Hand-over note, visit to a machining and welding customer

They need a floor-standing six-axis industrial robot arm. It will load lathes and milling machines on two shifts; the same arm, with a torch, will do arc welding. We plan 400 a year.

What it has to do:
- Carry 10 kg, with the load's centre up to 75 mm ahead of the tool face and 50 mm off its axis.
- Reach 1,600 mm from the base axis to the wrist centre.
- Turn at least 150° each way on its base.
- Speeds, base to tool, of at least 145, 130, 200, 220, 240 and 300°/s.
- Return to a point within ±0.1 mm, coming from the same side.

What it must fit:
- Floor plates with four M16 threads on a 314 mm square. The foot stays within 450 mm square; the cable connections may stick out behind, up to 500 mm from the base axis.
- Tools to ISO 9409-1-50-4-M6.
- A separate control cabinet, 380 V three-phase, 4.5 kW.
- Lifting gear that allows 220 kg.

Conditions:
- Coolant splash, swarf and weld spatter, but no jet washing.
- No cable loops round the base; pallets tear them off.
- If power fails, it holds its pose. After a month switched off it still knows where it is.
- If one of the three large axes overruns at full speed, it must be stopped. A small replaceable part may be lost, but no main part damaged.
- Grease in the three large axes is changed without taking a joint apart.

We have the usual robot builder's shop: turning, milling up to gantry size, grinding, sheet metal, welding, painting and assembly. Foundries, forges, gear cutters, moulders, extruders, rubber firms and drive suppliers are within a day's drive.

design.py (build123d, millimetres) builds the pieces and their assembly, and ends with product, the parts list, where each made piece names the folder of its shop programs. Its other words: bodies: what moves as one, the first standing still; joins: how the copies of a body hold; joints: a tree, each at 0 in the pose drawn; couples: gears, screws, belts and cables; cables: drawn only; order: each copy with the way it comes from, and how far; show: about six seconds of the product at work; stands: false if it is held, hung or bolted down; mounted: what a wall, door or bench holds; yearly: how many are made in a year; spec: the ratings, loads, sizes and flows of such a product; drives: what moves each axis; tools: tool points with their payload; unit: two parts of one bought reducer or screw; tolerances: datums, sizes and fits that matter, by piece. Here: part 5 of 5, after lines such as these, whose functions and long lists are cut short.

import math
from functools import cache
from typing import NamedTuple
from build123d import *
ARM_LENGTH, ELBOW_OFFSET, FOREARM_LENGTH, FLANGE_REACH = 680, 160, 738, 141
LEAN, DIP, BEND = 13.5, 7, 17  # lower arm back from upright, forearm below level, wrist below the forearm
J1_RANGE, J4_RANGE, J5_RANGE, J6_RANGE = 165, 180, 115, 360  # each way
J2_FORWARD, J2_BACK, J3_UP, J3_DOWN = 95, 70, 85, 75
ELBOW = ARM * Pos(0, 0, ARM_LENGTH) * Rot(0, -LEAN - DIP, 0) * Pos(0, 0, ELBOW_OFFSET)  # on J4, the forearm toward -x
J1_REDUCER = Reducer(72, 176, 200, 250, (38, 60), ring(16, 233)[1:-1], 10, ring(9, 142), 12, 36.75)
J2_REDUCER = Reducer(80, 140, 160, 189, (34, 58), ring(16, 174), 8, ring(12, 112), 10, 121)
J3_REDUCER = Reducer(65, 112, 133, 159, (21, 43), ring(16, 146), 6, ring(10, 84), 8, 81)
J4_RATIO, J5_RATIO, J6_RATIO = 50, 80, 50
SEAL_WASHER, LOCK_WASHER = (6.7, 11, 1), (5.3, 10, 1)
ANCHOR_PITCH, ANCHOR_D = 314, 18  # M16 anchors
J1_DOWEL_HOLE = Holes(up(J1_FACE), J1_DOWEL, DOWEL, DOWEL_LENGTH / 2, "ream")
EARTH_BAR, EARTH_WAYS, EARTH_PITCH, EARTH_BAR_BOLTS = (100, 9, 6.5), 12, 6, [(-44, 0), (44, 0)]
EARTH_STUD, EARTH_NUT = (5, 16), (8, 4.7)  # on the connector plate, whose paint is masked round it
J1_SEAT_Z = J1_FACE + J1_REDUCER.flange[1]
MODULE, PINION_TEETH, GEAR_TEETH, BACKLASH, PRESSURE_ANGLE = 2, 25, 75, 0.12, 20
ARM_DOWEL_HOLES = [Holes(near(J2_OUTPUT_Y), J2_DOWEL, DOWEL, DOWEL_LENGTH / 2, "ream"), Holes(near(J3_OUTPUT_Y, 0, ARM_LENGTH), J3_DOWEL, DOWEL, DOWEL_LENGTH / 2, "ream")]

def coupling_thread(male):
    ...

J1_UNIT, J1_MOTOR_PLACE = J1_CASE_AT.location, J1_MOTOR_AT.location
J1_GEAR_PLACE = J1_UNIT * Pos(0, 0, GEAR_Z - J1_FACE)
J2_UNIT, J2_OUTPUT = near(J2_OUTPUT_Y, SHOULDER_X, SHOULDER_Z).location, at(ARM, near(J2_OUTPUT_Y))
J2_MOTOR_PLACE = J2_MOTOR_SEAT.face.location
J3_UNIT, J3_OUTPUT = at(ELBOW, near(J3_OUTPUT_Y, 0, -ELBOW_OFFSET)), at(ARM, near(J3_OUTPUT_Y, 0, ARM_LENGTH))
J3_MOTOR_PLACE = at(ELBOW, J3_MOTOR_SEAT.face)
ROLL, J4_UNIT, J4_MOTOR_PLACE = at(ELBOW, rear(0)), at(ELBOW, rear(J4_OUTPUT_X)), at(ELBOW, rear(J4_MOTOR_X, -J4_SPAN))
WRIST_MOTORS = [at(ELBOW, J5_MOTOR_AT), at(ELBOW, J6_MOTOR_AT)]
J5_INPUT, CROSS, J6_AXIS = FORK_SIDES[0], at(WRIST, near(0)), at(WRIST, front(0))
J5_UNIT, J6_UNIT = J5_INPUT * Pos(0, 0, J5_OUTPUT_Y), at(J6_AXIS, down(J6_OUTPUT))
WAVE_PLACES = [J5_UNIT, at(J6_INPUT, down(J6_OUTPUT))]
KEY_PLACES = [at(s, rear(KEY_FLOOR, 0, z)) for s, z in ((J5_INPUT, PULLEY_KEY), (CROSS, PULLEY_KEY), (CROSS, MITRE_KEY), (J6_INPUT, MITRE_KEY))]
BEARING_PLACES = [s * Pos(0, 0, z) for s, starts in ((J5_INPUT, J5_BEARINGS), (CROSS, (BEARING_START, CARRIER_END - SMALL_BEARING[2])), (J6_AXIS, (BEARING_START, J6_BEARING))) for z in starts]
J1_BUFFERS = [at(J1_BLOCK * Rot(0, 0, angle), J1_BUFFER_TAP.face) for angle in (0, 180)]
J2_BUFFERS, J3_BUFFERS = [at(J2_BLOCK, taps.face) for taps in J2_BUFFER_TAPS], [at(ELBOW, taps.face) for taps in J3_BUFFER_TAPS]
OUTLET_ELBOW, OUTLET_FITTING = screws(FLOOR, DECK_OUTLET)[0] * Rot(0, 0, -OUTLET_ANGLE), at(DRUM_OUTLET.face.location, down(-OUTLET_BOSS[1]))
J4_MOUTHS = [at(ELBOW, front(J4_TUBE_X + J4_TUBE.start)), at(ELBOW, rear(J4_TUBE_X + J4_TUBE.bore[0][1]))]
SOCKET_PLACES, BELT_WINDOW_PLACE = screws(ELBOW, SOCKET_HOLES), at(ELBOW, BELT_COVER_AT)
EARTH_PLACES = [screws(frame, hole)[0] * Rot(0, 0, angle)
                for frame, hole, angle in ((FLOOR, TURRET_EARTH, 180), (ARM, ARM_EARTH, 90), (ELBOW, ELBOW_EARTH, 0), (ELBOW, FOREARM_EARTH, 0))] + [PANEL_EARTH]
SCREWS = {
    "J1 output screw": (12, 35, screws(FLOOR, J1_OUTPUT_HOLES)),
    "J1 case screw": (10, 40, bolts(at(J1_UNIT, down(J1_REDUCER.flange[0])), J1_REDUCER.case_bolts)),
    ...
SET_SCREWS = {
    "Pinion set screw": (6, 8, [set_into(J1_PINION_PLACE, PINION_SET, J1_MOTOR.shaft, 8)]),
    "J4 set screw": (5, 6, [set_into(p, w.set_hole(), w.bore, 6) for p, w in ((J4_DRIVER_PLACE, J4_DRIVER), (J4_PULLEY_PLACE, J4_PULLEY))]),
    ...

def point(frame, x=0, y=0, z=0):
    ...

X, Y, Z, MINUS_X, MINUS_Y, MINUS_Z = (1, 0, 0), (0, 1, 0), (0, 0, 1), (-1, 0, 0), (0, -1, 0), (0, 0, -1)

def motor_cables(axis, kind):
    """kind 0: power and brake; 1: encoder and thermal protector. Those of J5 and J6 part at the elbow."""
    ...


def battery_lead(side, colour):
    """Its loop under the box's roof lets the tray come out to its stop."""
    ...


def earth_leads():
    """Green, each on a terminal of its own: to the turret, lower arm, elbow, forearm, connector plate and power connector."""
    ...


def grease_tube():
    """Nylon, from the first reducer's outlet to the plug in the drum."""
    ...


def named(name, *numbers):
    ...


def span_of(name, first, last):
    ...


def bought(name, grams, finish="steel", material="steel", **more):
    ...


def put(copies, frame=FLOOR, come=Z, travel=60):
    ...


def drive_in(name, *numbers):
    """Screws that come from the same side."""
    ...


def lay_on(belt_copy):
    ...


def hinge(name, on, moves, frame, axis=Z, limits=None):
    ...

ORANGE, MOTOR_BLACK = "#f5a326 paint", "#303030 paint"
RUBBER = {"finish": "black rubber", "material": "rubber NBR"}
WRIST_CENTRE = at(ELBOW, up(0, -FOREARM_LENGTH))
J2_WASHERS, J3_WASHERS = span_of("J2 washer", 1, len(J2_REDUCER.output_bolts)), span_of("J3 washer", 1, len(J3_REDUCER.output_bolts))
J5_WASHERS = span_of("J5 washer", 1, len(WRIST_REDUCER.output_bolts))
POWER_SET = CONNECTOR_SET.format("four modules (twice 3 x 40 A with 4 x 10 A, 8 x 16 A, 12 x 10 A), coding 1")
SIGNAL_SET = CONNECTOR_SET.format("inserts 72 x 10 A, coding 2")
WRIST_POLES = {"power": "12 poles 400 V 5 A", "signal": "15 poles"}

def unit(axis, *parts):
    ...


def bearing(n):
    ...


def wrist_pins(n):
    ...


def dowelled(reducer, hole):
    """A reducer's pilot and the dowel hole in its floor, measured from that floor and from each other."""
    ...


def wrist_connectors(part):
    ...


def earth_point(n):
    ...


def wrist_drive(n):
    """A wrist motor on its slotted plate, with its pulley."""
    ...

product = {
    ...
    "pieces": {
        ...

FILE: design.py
        "Seal washer": bought("bonded sealing washer {} x {} x {}, steel with NBR lip".format(*SEAL_WASHER), 0.4, "zinc steel"),
        "Earth lug": bought("crimp ring terminal DIN 46234 5-2.5, tinned", 1, "tin", "copper"),
        "Earth stud": {"bought": "STUD M{}x{}".format(*EARTH_STUD)},
        "Earth nut": {"bought": f"ISO4032 M{EARTH_STUD[0]}"},
        "Earth washer": bought("serrated lock washer DIN 6798 A 5.3", 0.4, "zinc steel"),
        "Earth bar": bought(f"brass earth bar, {EARTH_WAYS} ways of 6 mm2", 45, "brass", "brass C360"),
        "Connector": bought(POWER_SET, 380, ORANGE, "aluminium"),
        "Hood": bought(POWER_SET, 420, ORANGE, "aluminium"),
        "Signal connector": bought(SIGNAL_SET, 340, ORANGE, "aluminium"),
        "Signal hood": bought(SIGNAL_SET, 380, ORANGE, "aluminium"),
        "Connector gasket": bought("flange gasket for a size 16B bulkhead housing", 4, **RUBBER),
        **{f"Wrist {use} {part}": bought(f"circular connector size 20, keyed, {poles}, {kind}", grams, "nickel", "zinc", threads=coupling_thread(part == "socket"))
           for use, poles in WRIST_POLES.items() for part, kind, grams in (("socket", "flange socket", 30), ("plug", "cable plug", 50))},
        **{name: {"bought": f"ISO4762 M{d}x{length}", "finish": "blackened steel"} for name, (d, length, _) in SCREWS.items()},
        **{name: {"bought": f"ISO4026 M{d}x{length}"} for name, (d, length, _) in SET_SCREWS.items()},  # the grease plugs are taper plugs, set with thread sealant
    },
    "bodies": {
        "base": ["Base-1"],
        "turret": ["Turret-1", *unit(1, "reducer case", "case O-ring", "motor", "motor O-ring"), "Gear bearing outer-1", "Tube seal-1", *unit(2, "motor", "reducer case", "case O-ring"), "Input seal-1", "Grommet-1",
                   *named("J1 case screw"), *named("J1 motor screw"), *named("J2 case screw"), *named("J2 motor screw"), *span_of("Grease plug", 1, 4), *earth_point(1),
                   "J2 stop block-1", *named("J2 buffer", 1, 2), *named("J2 stop screw"), *named("Buffer screw"), "Harness clamp-2", "Small clamp-1", *span_of("Clamp screw", 3, 6)],
        "J1 input": [*unit(1, "reducer input", "centre gear"), "Gear bearing inner-1", *named("Centre gear screw")],
        "J1 rotor": [*unit(1, "motor rotor", "pinion"), "Pinion set screw-1"],
        "J2 rotor": [*unit(2, "motor rotor", "reducer input"), "Seal washer-1", "Input gear screw-1"],
        "lower arm": ["Lower arm-1", "J2 reducer carrier-1", "J3 reducer carrier-1", "Shoulder cover-1", "Elbow cover-1", *named("Face O-ring", 1, 2), *named("Dowel", 2, 3),
                      *earth_point(2), *J2_WASHERS, *J3_WASHERS,
                      *named("Grommet", 2, 3), *named("Grease plug", 10, 11), *named("J2 output screw"), *named("J3 output screw"), *named("Arm cover screw")],
        "elbow": ["Elbow housing-1", "Rear cap-1", "Cap gasket-1", "Collar-1", "Roll seal-1", "Input seal-2", "Grommet-4", *unit(3, "reducer case", "case O-ring", "motor"), *unit(4, "motor", "motor plate", "belt", "reducer case"),
                  "Small grommet-1", "J3 grommet-1", *named("J3 buffer", 1, 2), *named("Grease plug", 6, 7), *named("J3 case screw"), *named("J3 motor screw"), *named("Collar screw"),
                  *named("J4 case screw"), *named("J4 motor screw"), *named("J4 plate screw"), *named("Rear cap screw"), *earth_point(3),
                  "Belt cover-1", "Belt gasket-1", *named("Belt cover screw"), *wrist_connectors("socket"), *wrist_connectors("plug"), *named("Socket screw")],
        "J3 rotor": [*unit(3, "motor rotor", "reducer input"), "Seal washer-2", "Input gear screw-2"],
        "J4 rotor": [*unit(4, "motor rotor", "motor pulley"), "J4 set screw-1"],
        "J4 input": [*unit(4, "wave generator", "pulley"), "J4 set screw-2"],
        "forearm": ["Forearm-1", *unit(4, "reducer output", "cable tube"), *unit(5, "belt", "reducer case", "adapter"), "J6 belt-1", "Wrist bearing outer-1", "Bearing retainer-1", *earth_point(4),
                    *named("Shaft bearing outer", 1, 2), "Shaft seal-1", "Wrist O-ring-1", *named("J4 tube bush", 1, 2), "Small clamp-2", *named("Clamp screw", 7, 8), "Zero plug-1",
                    *[c for name in ("Side cover", "Cover gasket", "Motor plate", "Wrist motor") for c in named(name, 1, 2)],
                    *[c for name in ("J4 output screw", "Wrist motor screw", "Motor plate screw", "J5 case screw", "Retainer screw", "Side cover screw") for c in named(name)]],
        "J5 rotor": ["Wrist motor rotor-1", "Wrist pulley-1", "Pulley set screw-1"],
        "J6 rotor": ["Wrist motor rotor-2", "Wrist pulley-2", "Pulley set screw-2"],
        "J5 input": [*unit(5, "wave generator", "shaft"), "Wave set screw-1", "Wrist pulley-3", "Pulley set screw-3", "Key-1", "Pulley shim-1", *named("Shaft bearing inner", 1, 2)],
        "wrist": ["Wrist body-1", "J5 reducer output-1", "Bearing carrier-1", "Wrist bearing inner-1", *unit(6, "adapter", "reducer case"), "Nose-1", "Flange seal-1", *named("Grease plug", 8, 9),
                  "Shaft seal-2", "Carrier O-ring-1", *named("Wrist O-ring", 2, 3), *wrist_pins(1), *J5_WASHERS,
                  *span_of("Shaft bearing outer", 3, 6), *named("J5 output screw"), *named("Carrier screw"), *named("J6 case screw")],
        "cross shaft": ["Cross shaft-1", "Wrist pulley-4", "Pulley set screw-4", "Mitre gear-1", "Mitre set screw-1", "Gear shim-1", *named("Key", 2, 3), *named("Shaft bearing inner", 3, 4)],
        "J6 input": [*unit(6, "shaft", "wave generator"), "Wave set screw-2", "Mitre gear-2", "Mitre set screw-2", "Gear shim-2", "Key-4", *named("Shaft bearing inner", 5, 6)],
        "flange": ["Tool flange-1", "Flange guard-1", "J6 reducer output-1", *wrist_pins(2), *named("J6 output screw")],
    },
    "joins": [[a, b, "press"] for a, b in [
        ("J1 cable tube-1", "Base-1"), ("Dowel-1", "Base-1"), ("Dowel-2", "Lower arm-1"), ("Dowel-3", "Lower arm-1"), ("J4 cable tube-1", "Forearm-1"), ("Flange guard-1", "Tool flange-1"),
        *[(s, "Battery tray-1") for s in span_of("Standoff", 1, 4)],  # self-clinching: the sheet flows into their grooves
        ("Earth stud-1", "Connector plate-1"),  # self-clinching too
        ("Tube seal-1", "Turret-1"), ("Input seal-1", "Turret-1"), ("Input seal-2", "Elbow housing-1"), ("Roll seal-1", "Collar-1"), ("Flange seal-1", "Nose-1"),
        ("Grommet-2", "Shoulder cover-1"), ("Grommet-3", "Elbow cover-1"),  # pushed in until their barbs lie behind the sheet
        ("Grommet-1", "Turret-1"), ("Grommet-4", "Elbow housing-1"), ("Grommet-5", "Rear box-1"),
        ("Small grommet-1", "Elbow housing-1"), ("J3 grommet-1", "Elbow housing-1"), ("Zero plug-1", "Forearm-1"), ("Shaft seal-1", "J5 adapter-1"), ("Shaft seal-2", "Bearing carrier-1"),
        *[(f"J{axis} tube bush-{n}", f"J{axis} cable tube-1") for axis in (1, 4) for n in (1, 2)],
        *zip(wrist_pins(1) + wrist_pins(2), ["Wrist body-1"] * 2 + ["Tool flange-1"] * 2),
        ("Gear bearing inner-1", "J1 centre gear-1"), ("Wrist bearing inner-1", "Bearing carrier-1"),
        *zip(span_of("Shaft bearing inner", 1, 6), ["J5 shaft-1"] * 2 + ["Cross shaft-1"] * 2 + ["J6 shaft-1"] * 2),
    ]],
    "joints": [
        hinge("J1", "base", "turret", Pos(0, 0, J1_SEAT_Z), Z, [-J1_RANGE, J1_RANGE]),
        hinge("J2", "turret", "lower arm", J2_OUTPUT * Pos(0, 0, 40), MINUS_Z, [-J2_FORWARD - LEAN, J2_BACK - LEAN]),
        hinge("J3", "lower arm", "elbow", J3_OUTPUT * Pos(0, 0, 32), MINUS_Z, [LEAN + DIP - J3_DOWN, LEAN + DIP + J3_UP]),
        hinge("J4", "elbow", "forearm", J4_UNIT * Pos(0, 0, 20), MINUS_Z, [-J4_RANGE, J4_RANGE]),
        hinge("J5", "forearm", "wrist", WRIST_CENTRE, Y, [BEND - J5_RANGE, BEND + J5_RANGE]),
        hinge("J6", "wrist", "flange", J6_UNIT * Pos(0, 0, 10), MINUS_Z, [-J6_RANGE, J6_RANGE]),
        hinge("J1 input", "turret", "J1 input", J1_GEAR_PLACE),
        hinge("J1 rotor", "turret", "J1 rotor", J1_MOTOR_PLACE),
        hinge("J2 rotor", "turret", "J2 rotor", J2_MOTOR_PLACE, MINUS_Z),
        hinge("J3 rotor", "elbow", "J3 rotor", J3_MOTOR_PLACE, MINUS_Z),
        hinge("J4 input", "elbow", "J4 input", J4_UNIT * Pos(0, 0, 44), MINUS_Z),
        hinge("J4 rotor", "elbow", "J4 rotor", J4_MOTOR_PLACE, MINUS_Z),
        hinge("J5 input", "forearm", "J5 input", BEARING_PLACES[1]),
        hinge("J5 rotor", "forearm", "J5 rotor", WRIST_MOTORS[0], MINUS_Z),
        hinge("J6 input", "wrist", "J6 input", BEARING_PLACES[5]),
        hinge("cross shaft", "wrist", "cross shaft", BEARING_PLACES[3]),
        hinge("J6 rotor", "forearm", "J6 rotor", WRIST_MOTORS[1], MINUS_Z),
    ],
    "couples": [
        {"follows": "J1 input", "drive": "J1", "ratio": -J1_REDUCER.ratio, "between": unit(1, "reducer input", "reducer carrier"), "unit": True},
        {"follows": "J1 rotor", "drive": "J1 input", "ratio": -GEAR_TEETH / PINION_TEETH, "between": unit(1, "pinion", "centre gear")},
        {"follows": "J2 rotor", "drive": "J2", "ratio": J2_REDUCER.ratio, "between": unit(2, "reducer input", "reducer carrier"), "unit": True},
        {"follows": "J3 rotor", "drive": "J3", "ratio": -J3_REDUCER.ratio, "between": unit(3, "reducer input", "reducer carrier"), "unit": True},
        {"follows": "J4 input", "drive": "J4", "ratio": -J4_RATIO, "between": unit(4, "wave generator", "reducer output"), "unit": True},
        {"follows": "J4 rotor", "drive": "J4 input", "between": unit(4, "motor pulley", "pulley"), "belt": "J4 belt-1"},
        {"follows": "J5 input", "drive": "J5", "ratio": -J5_RATIO, "between": unit(5, "wave generator", "reducer output"), "unit": True},
        {"follows": "J5 rotor", "drive": "J5 input", "between": named("Wrist pulley", 1, 3), "belt": "J5 belt-1"},
        {"follows": "J6 input", "drive": "J6", "ratio": -J6_RATIO, "between": unit(6, "wave generator", "reducer output"), "unit": True},
        {"follows": "cross shaft", "drive": "J6 input", "ratio": -1, "between": named("Mitre gear", 1, 2)},
        {"follows": "J6 rotor", "drive": "cross shaft", "between": named("Wrist pulley", 2, 4), "belt": "J6 belt-1"},  # the cross shaft is measured from the wrist, so this rotor also turns with J5
    ],
    "drives": [
        {"joint": "J1", "by": unit(1, "motor", "motor rotor"), "rated": 630, "peak": 1900, "speed": 163, "brake": True},
        {"joint": "J2", "by": unit(2, "motor", "motor rotor"), "rated": 740, "peak": 2200, "speed": 148, "brake": True},
        {"joint": "J3", "by": unit(3, "motor", "motor rotor"), "rated": 330, "peak": 990, "speed": 223, "brake": True},
        {"joint": "J4", "by": unit(4, "motor", "motor rotor"), "rated": 64, "peak": 190, "speed": 250, "brake": True},
        {"joint": "J5", "by": ["Wrist motor-1", "Wrist motor rotor-1"], "rated": 29, "peak": 56, "speed": 270, "brake": True},
        {"joint": "J6", "by": ["Wrist motor-2", "Wrist motor rotor-2"], "rated": 20, "peak": 44, "speed": 337, "brake": True, "with": "J5"},
    ],
    "tools": [{"on": "Tool flange-1", "at": point(J6_AXIS, 0, 0, FLANGE_REACH), "payload_kg": 10}],
    # Rails, all from the cabinet (380 V three-phase, 4.5 kW), which holds the main switch, the fuses, a 220 V transformer, the six drives and the two-channel stop circuit;
    # the stop button removes the drives' torque and the brake rail, so all six brakes close.
    #   Connector-1: motor phases 220 V in ETFE, and the brake rail, 24 V 3.6 A, one output to each brake; one power-and-brake cable runs to each motor. 30 of its 34 contacts are used:
    #                J1 and J2 (7.6 A, 23 A peak, 1.5 mm2) each have a module of 3 x 40 A, with their brakes on its 10 A contacts;
    #                J3 (5 A, 15 A peak, 1.5 mm2), its brake and J4 (2.8 A, 8.4 A peak, 0.75 mm2) share the module of 8 x 16 A;
    #                J5 and J6 (1.6 A, 4.8 A peak, 0.5 mm2) and the brakes of J4 to J6 share the module of 12 x 10 A.
    #   Earth bar-1: one conductor to a terminal: the connector's earth, the six motors' earth cores, and leads of 2.5 mm2 to the connector plate, turret, lower arm, elbow and forearm.
    #                The bar is screwed to bare pads in the rear box, which lies on the base with bare faces.
    #   Signal connector-1: encoder rail 5 V 0.9 A; one shielded cable runs to each motor, with a serial pair to its drive and a pair from its thermal protector to that drive's
    #                24 V input, which trips it: 36 of its 72 contacts. Coding pins keep each hood from the other's socket.
    #   Wrist power socket-1 (6 phases, 4 brake cores, earth) and Wrist signal socket-1 (supply, cell, two serial pairs, two protectors) part the J5 and J6 cables behind the rear cap.
    #   Battery board-1: 3.6 V, under 1 mA, keeps the encoders' turn counts; its two leads join the encoder cables at Signal connector-1.
    "cables": [*[c for axis in range(1, 7) for kind in (0, 1) for c in motor_cables(axis, kind)], battery_lead(-1, "red"), battery_lead(1, "black"), *earth_leads(), grease_tube()],
    "order": [
        {"group": "turret", "steps": [
            put("Turret-1"), put("Tube seal-1", come=MINUS_Z, travel=70),
            {"group": "J1 reducer", "steps": [
                put(unit(1, "reducer case", "reducer carrier", "reducer input")), put("J1 case O-ring-1"), put("J1 face O-ring-1", come=MINUS_Z, travel=10),
                put("J1 centre gear-1", travel=20), drive_in("Centre gear screw"), put(["Gear bearing inner-1", "Gear bearing outer-1"], travel=20)]},
            put("@J1 reducer", come=MINUS_Z, travel=80), drive_in("J1 case screw")]},
        {"group": "pedestal", "steps": [
            put("Base-1"), put("Dowel-1", travel=120), put("Tube O-ring-1", travel=120), put("J1 cable tube-1", travel=130),
            {"group": "J1 stop", "steps": [put("J1 stop block-1"), put("J1 buffer-1", J1_BUFFERS[0], Z, 30), put("J1 buffer-2", J1_BUFFERS[1], Z, 30)]},
            put("@J1 stop", travel=80), put(named("J1 stop screw"), travel=100),
            put("@turret", travel=150), put(named("J1 output screw"), come=MINUS_Z, travel=100), put("J1 tube bush-1", come=MINUS_Z, travel=80),
            put("Outlet elbow-1", come=MINUS_Z, travel=80), put("Outlet fitting-1", OUTLET_FITTING, Z, 20), drive_in("Grease plug", 5),
            put("Harness clamp-1", come=MINUS_Z), put(named("Clamp screw", 1, 2), come=MINUS_Z)]},
        put("@pedestal"), put("J1 tube bush-2", travel=30),
        put(["Harness clamp-2", "Small clamp-1"], come=X, travel=40), drive_in("Clamp screw", *range(3, 7)),
        {"group": "J1 drive", "steps": [put(unit(1, "motor", "motor rotor")), put("J1 motor O-ring-1", come=MINUS_Z), put("J1 pinion-1", come=MINUS_Z, travel=50), drive_in("Pinion set screw")]},
        put("@J1 drive", travel=500), drive_in("J1 motor screw"), drive_in("Grease plug", 1, 2), drive_in("Grease plug", 3), drive_in("Grease plug", 4),
        put("Input seal-1", come=Y, travel=180),
        {"group": "J2 reducer", "steps": [put(unit(2, "reducer case", "reducer carrier", "reducer input")), put("J2 case O-ring-1", come=MINUS_Y), put("Face O-ring-1", come=Y, travel=10)]},
        put("@J2 reducer", come=Y, travel=180), drive_in("J2 case screw"),
        {"group": "J2 stop", "steps": [put("J2 stop block-1"), *[step for n in (1, 2) for step in (
            put(f"J2 buffer-{n}", J2_BUFFERS[n - 1], Z, 20), put(named("Buffer screw", 2 * n - 1, 2 * n), J2_BUFFERS[n - 1], Z, 75))]]},
        put("@J2 stop", come=Y, travel=70), drive_in("J2 stop screw"),
        put(unit(2, "motor", "motor rotor"), come=MINUS_Y, travel=270), drive_in("J2 motor screw"), put("Seal washer-1", come=Y, travel=110), put("Input gear screw-1", come=Y, travel=150),
        {"group": "lower arm", "steps": [put("Lower arm-1"), put(named("Dowel", 2, 3), come=MINUS_Y, travel=30), put(named("Grease plug", 10, 11), come=Y, travel=200)]},
        put("@lower arm", come=Y, travel=100), put(J2_WASHERS, come=Y, travel=200), put(named("J2 output screw"), come=Y, travel=200),
        {"group": "elbow", "steps": [
            put("Elbow housing-1"), put("Input seal-2", come=Y, travel=150),
            {"group": "J3 reducer", "steps": [put(unit(3, "reducer case", "reducer carrier", "reducer input")), put("J3 case O-ring-1", come=MINUS_Y, travel=70), put("Face O-ring-2", come=Y, travel=10)]},
            put("@J3 reducer", come=Y, travel=160), drive_in("J3 case screw"),
            put(unit(3, "motor", "motor rotor"), come=MINUS_Y, travel=200), drive_in("J3 motor screw"), put("Seal washer-2", come=Y, travel=80), put("Input gear screw-2", come=Y, travel=110),
            drive_in("Grease plug", 6), drive_in("Grease plug", 7), *[put(f"J3 buffer-{n}", J3_BUFFERS[n - 1], Z, 25) for n in (1, 2)], put("Grommet-4", come=Y, travel=20),
            put("Small grommet-1", come=MINUS_Y, travel=20), put("J3 grommet-1", ELBOW, MINUS_Z, 14),
            put("Collar-1", ELBOW, MINUS_X, 30), drive_in("Collar screw"), put("Roll seal-1", ELBOW, MINUS_X, 20)]},
        put("@elbow", come=MINUS_Y, travel=60), put(J3_WASHERS, come=Y, travel=130), put(named("J3 output screw"), come=Y, travel=130),
        {"group": "forearm", "steps": [
            put("Forearm-1"),
            {"group": "J4 tube", "steps": [put("J4 cable tube-1"), put("J4 tube bush-1", J4_MOUTHS[0], Z, 20)]},
            put("@J4 tube", ELBOW, X),
            {"group": "wrist body", "steps": [put("Wrist body-1"), put(wrist_pins(1), come=Y, travel=30)]},
            put("@wrist body", ELBOW, MINUS_X, 130),
            put(unit(5, "reducer case", "reducer output"), come=Y), put(J5_WASHERS, come=MINUS_Y, travel=110), put(named("J5 output screw"), come=MINUS_Y, travel=125),
            put("Wrist O-ring-1", come=Y, travel=15),
            # Each wrist shaft stands with its collar on the anvil, and a sleeve presses its bearings on by their inner rings.
            {"group": "J5 input", "steps": [
                put("J5 shaft-1"), put(bearing(1), come=Y, travel=40),
                {"group": "J5 adapter", "steps": [put("J5 adapter-1"), put("Shaft seal-1", come=Y, travel=15)]},
                put("@J5 adapter", come=Y, travel=50), put(bearing(2), come=Y, travel=25),
                put("Pulley shim-1", come=Y, travel=20), put("Key-1", KEY_PLACES[0], Z, 10), put("Wrist pulley-3", come=Y, travel=25), drive_in("Pulley set screw", 3),
                put("J5 wave generator-1", come=MINUS_Y, travel=25), put("Wave set screw-1", WAVE_PLACES[0], X, 45)]},
            put("@J5 input", come=Y, travel=40), drive_in("J5 case screw"),
            {"group": "cross shaft", "steps": [
                put("Cross shaft-1"), put(bearing(4), come=Y),
                {"group": "bearing carrier", "steps": [put("Bearing carrier-1"), put("Shaft seal-2", come=MINUS_Y, travel=15)]},
                put("@bearing carrier", come=Y), put(bearing(3), come=Y, travel=30), put("Carrier O-ring-1", come=Y, travel=35),
                put("Gear shim-1", come=Y, travel=25), put(named("Key", 2, 3), KEY_PLACES[1], Z, 10), put("Mitre gear-1", come=Y, travel=25), drive_in("Mitre set screw", 1)]},
            put("@cross shaft", come=MINUS_Y, travel=80), drive_in("Carrier screw"),
            put(["Wrist bearing inner-1", "Wrist bearing outer-1"], come=MINUS_Y), put("Bearing retainer-1", come=MINUS_Y), drive_in("Retainer screw"),
            put("Wrist pulley-4", come=MINUS_Y, travel=25), drive_in("Pulley set screw", 4),
            {"group": "J6 input", "steps": [
                put("J6 shaft-1"), put(bearing(6), J6_AXIS, MINUS_Z, 75), put("J6 adapter-1", J6_AXIS, MINUS_Z, 85), put(bearing(5), J6_AXIS, MINUS_Z, 30), put("Gear shim-2", J6_AXIS, MINUS_Z, 25),
                put("Key-4", KEY_PLACES[3], Z, 10), put("Mitre gear-2", J6_AXIS, MINUS_Z, 25), drive_in("Mitre set screw", 2),
                put("J6 wave generator-1", J6_AXIS, Z, 25), put("Wave set screw-2", WAVE_PLACES[1], X, 45)]},
            put("Wrist O-ring-3", J6_AXIS, Z, 25), put("@J6 input", J6_AXIS, Z, 100),
            {"group": "J6 reducer", "steps": [put(unit(6, "reducer case", "reducer output")), put("Wrist O-ring-2", J6_AXIS, MINUS_Z, 10)]},
            put("@J6 reducer", J6_AXIS, Z, 30), put("Nose-1", J6_AXIS, Z, 40), drive_in("J6 case screw"), put("Flange seal-1", J6_AXIS, Z, 15),
            {"group": "flange", "steps": [put("Tool flange-1"), put("Flange guard-1", J6_AXIS, MINUS_Z, 25), put(wrist_pins(2), J6_AXIS, MINUS_Z, 15)]},
            put("@flange", J6_AXIS, Z, 20), drive_in("J6 output screw"), drive_in("Grease plug", 8, 9),
            *wrist_drive(1), *wrist_drive(2), put("Small clamp-2", come=Y, travel=110), put(named("Clamp screw", 7, 8), come=Y, travel=110),
            put(unit(4, "reducer case", "reducer output", "wave generator"), ELBOW, X, 110), drive_in("J4 output screw"),
            put("J4 pulley-1", ELBOW, X, 50), drive_in("J4 set screw", 2), put("J4 tube bush-2", J4_MOUTHS[1], Z, 20)]},
        put("@forearm", ELBOW, MINUS_X, 130), drive_in("J4 case screw"), lay_on("J4 belt-1"),
        {"group": "J4 drive", "steps": [put("J4 motor plate-1"), put(unit(4, "motor", "motor rotor"), ELBOW, X, 45), drive_in("J4 motor screw"),
                                        put("J4 motor pulley-1", ELBOW, MINUS_X, 40), drive_in("J4 set screw", 1)]},
        put("@J4 drive", ELBOW, X, 260), drive_in("J4 plate screw"),

        put("Belt gasket-1", BELT_WINDOW_PLACE, Z, 15), put("Belt cover-1", BELT_WINDOW_PLACE, Z, 15), drive_in("Belt cover screw"),
        put(wrist_connectors("socket"), ELBOW, X, 100), put(named("Socket screw"), ELBOW, X, 90), put(wrist_connectors("plug"), ELBOW, X, 70),
        put("Rear box-1", come=X, travel=30), put(named("Box screw"), come=X, travel=110), put("Grommet-5", come=X, travel=110),
        put("Earth bar-1", come=X, travel=100), put(named("Earth bar screw"), come=X, travel=100),
        *[put(copy, EARTH_PLACES[n - 1], Z, 130 if n == 2 else 30) for n in range(1, 5) for copy in earth_point(n)],
        {"group": "panel", "steps": [put("Connector plate-1"), put("Earth stud-1", come=X, travel=20), *[put(c, come=MINUS_X, travel=20) for c in ("Earth lug-5", "Earth washer-5", "Earth nut-1")],
                                     put(named("Connector gasket", 1, 2), come=X, travel=10), put(["Connector-1", "Signal connector-1"], come=X, travel=25), drive_in("Connector screw")]},
        put("@panel", come=X, travel=30), drive_in("Panel screw"), put(["Hood-1", "Signal hood-1"], come=X, travel=30),
        {"group": "battery", "steps": [put("Battery tray-1"), put(span_of("Standoff", 1, 4), come=MINUS_Z, travel=12), put("Battery board-1"), drive_in("Board screw")]},
        put("@battery", come=Y, travel=150), drive_in("Tray screw"), drive_in("Tray stop screw"),
        put("Grommet-1", come=Y, travel=20), put(["Shoulder cover-1", "Elbow cover-1"], come=Y), drive_in("Arm cover screw"), put(named("Grommet", 2, 3), come=Y, travel=20),
        put("Cap gasket-1", ELBOW, X, 30), put("Rear cap-1", ELBOW, X, 30), drive_in("Rear cap screw"), put("Zero plug-1", come=Y, travel=20),
        put("Cover gasket-1", come=Y, travel=40), put("Side cover-1", come=Y, travel=40), drive_in("Side cover screw", *range(1, 7)),
        put("Cover gasket-2", come=MINUS_Y, travel=40), put("Side cover-2", come=MINUS_Y, travel=40), drive_in("Side cover screw", *range(7, 13)),
    ],
    "show": [
        {"move": {"J1": -45, "J2": -58, "J3": 28, "J5": -42}, "seconds": 1.3},
        {"move": {"J2": -15, "J3": 15, "J6": 90}, "seconds": 0.8},
        {"move": {"J1": 125, "J2": -35, "J3": 50, "J4": 90, "J5": 70, "J6": -90}, "seconds": 1.6},
        {"move": {"J4": -90, "J6": 270}, "seconds": 1.1},
        {"move": {"J1": 0, "J2": 0, "J3": 0, "J4": 0, "J5": 0, "J6": 0}, "seconds": 1.4},
    ],
    "tolerances": {"Base": dowelled(J1_REDUCER, J1_DOWEL_HOLE), "Lower arm": dowelled(J2_REDUCER, ARM_DOWEL_HOLES[0])},
    "stands": False,
    "mounted": ["Base-1"],
    "spec": {"grams": 170000, "watts": 4500, "mates": [["Tool flange-1", "PCD 50"], ["Base-1", f"holes {ANCHOR_PITCH}"]]},
}
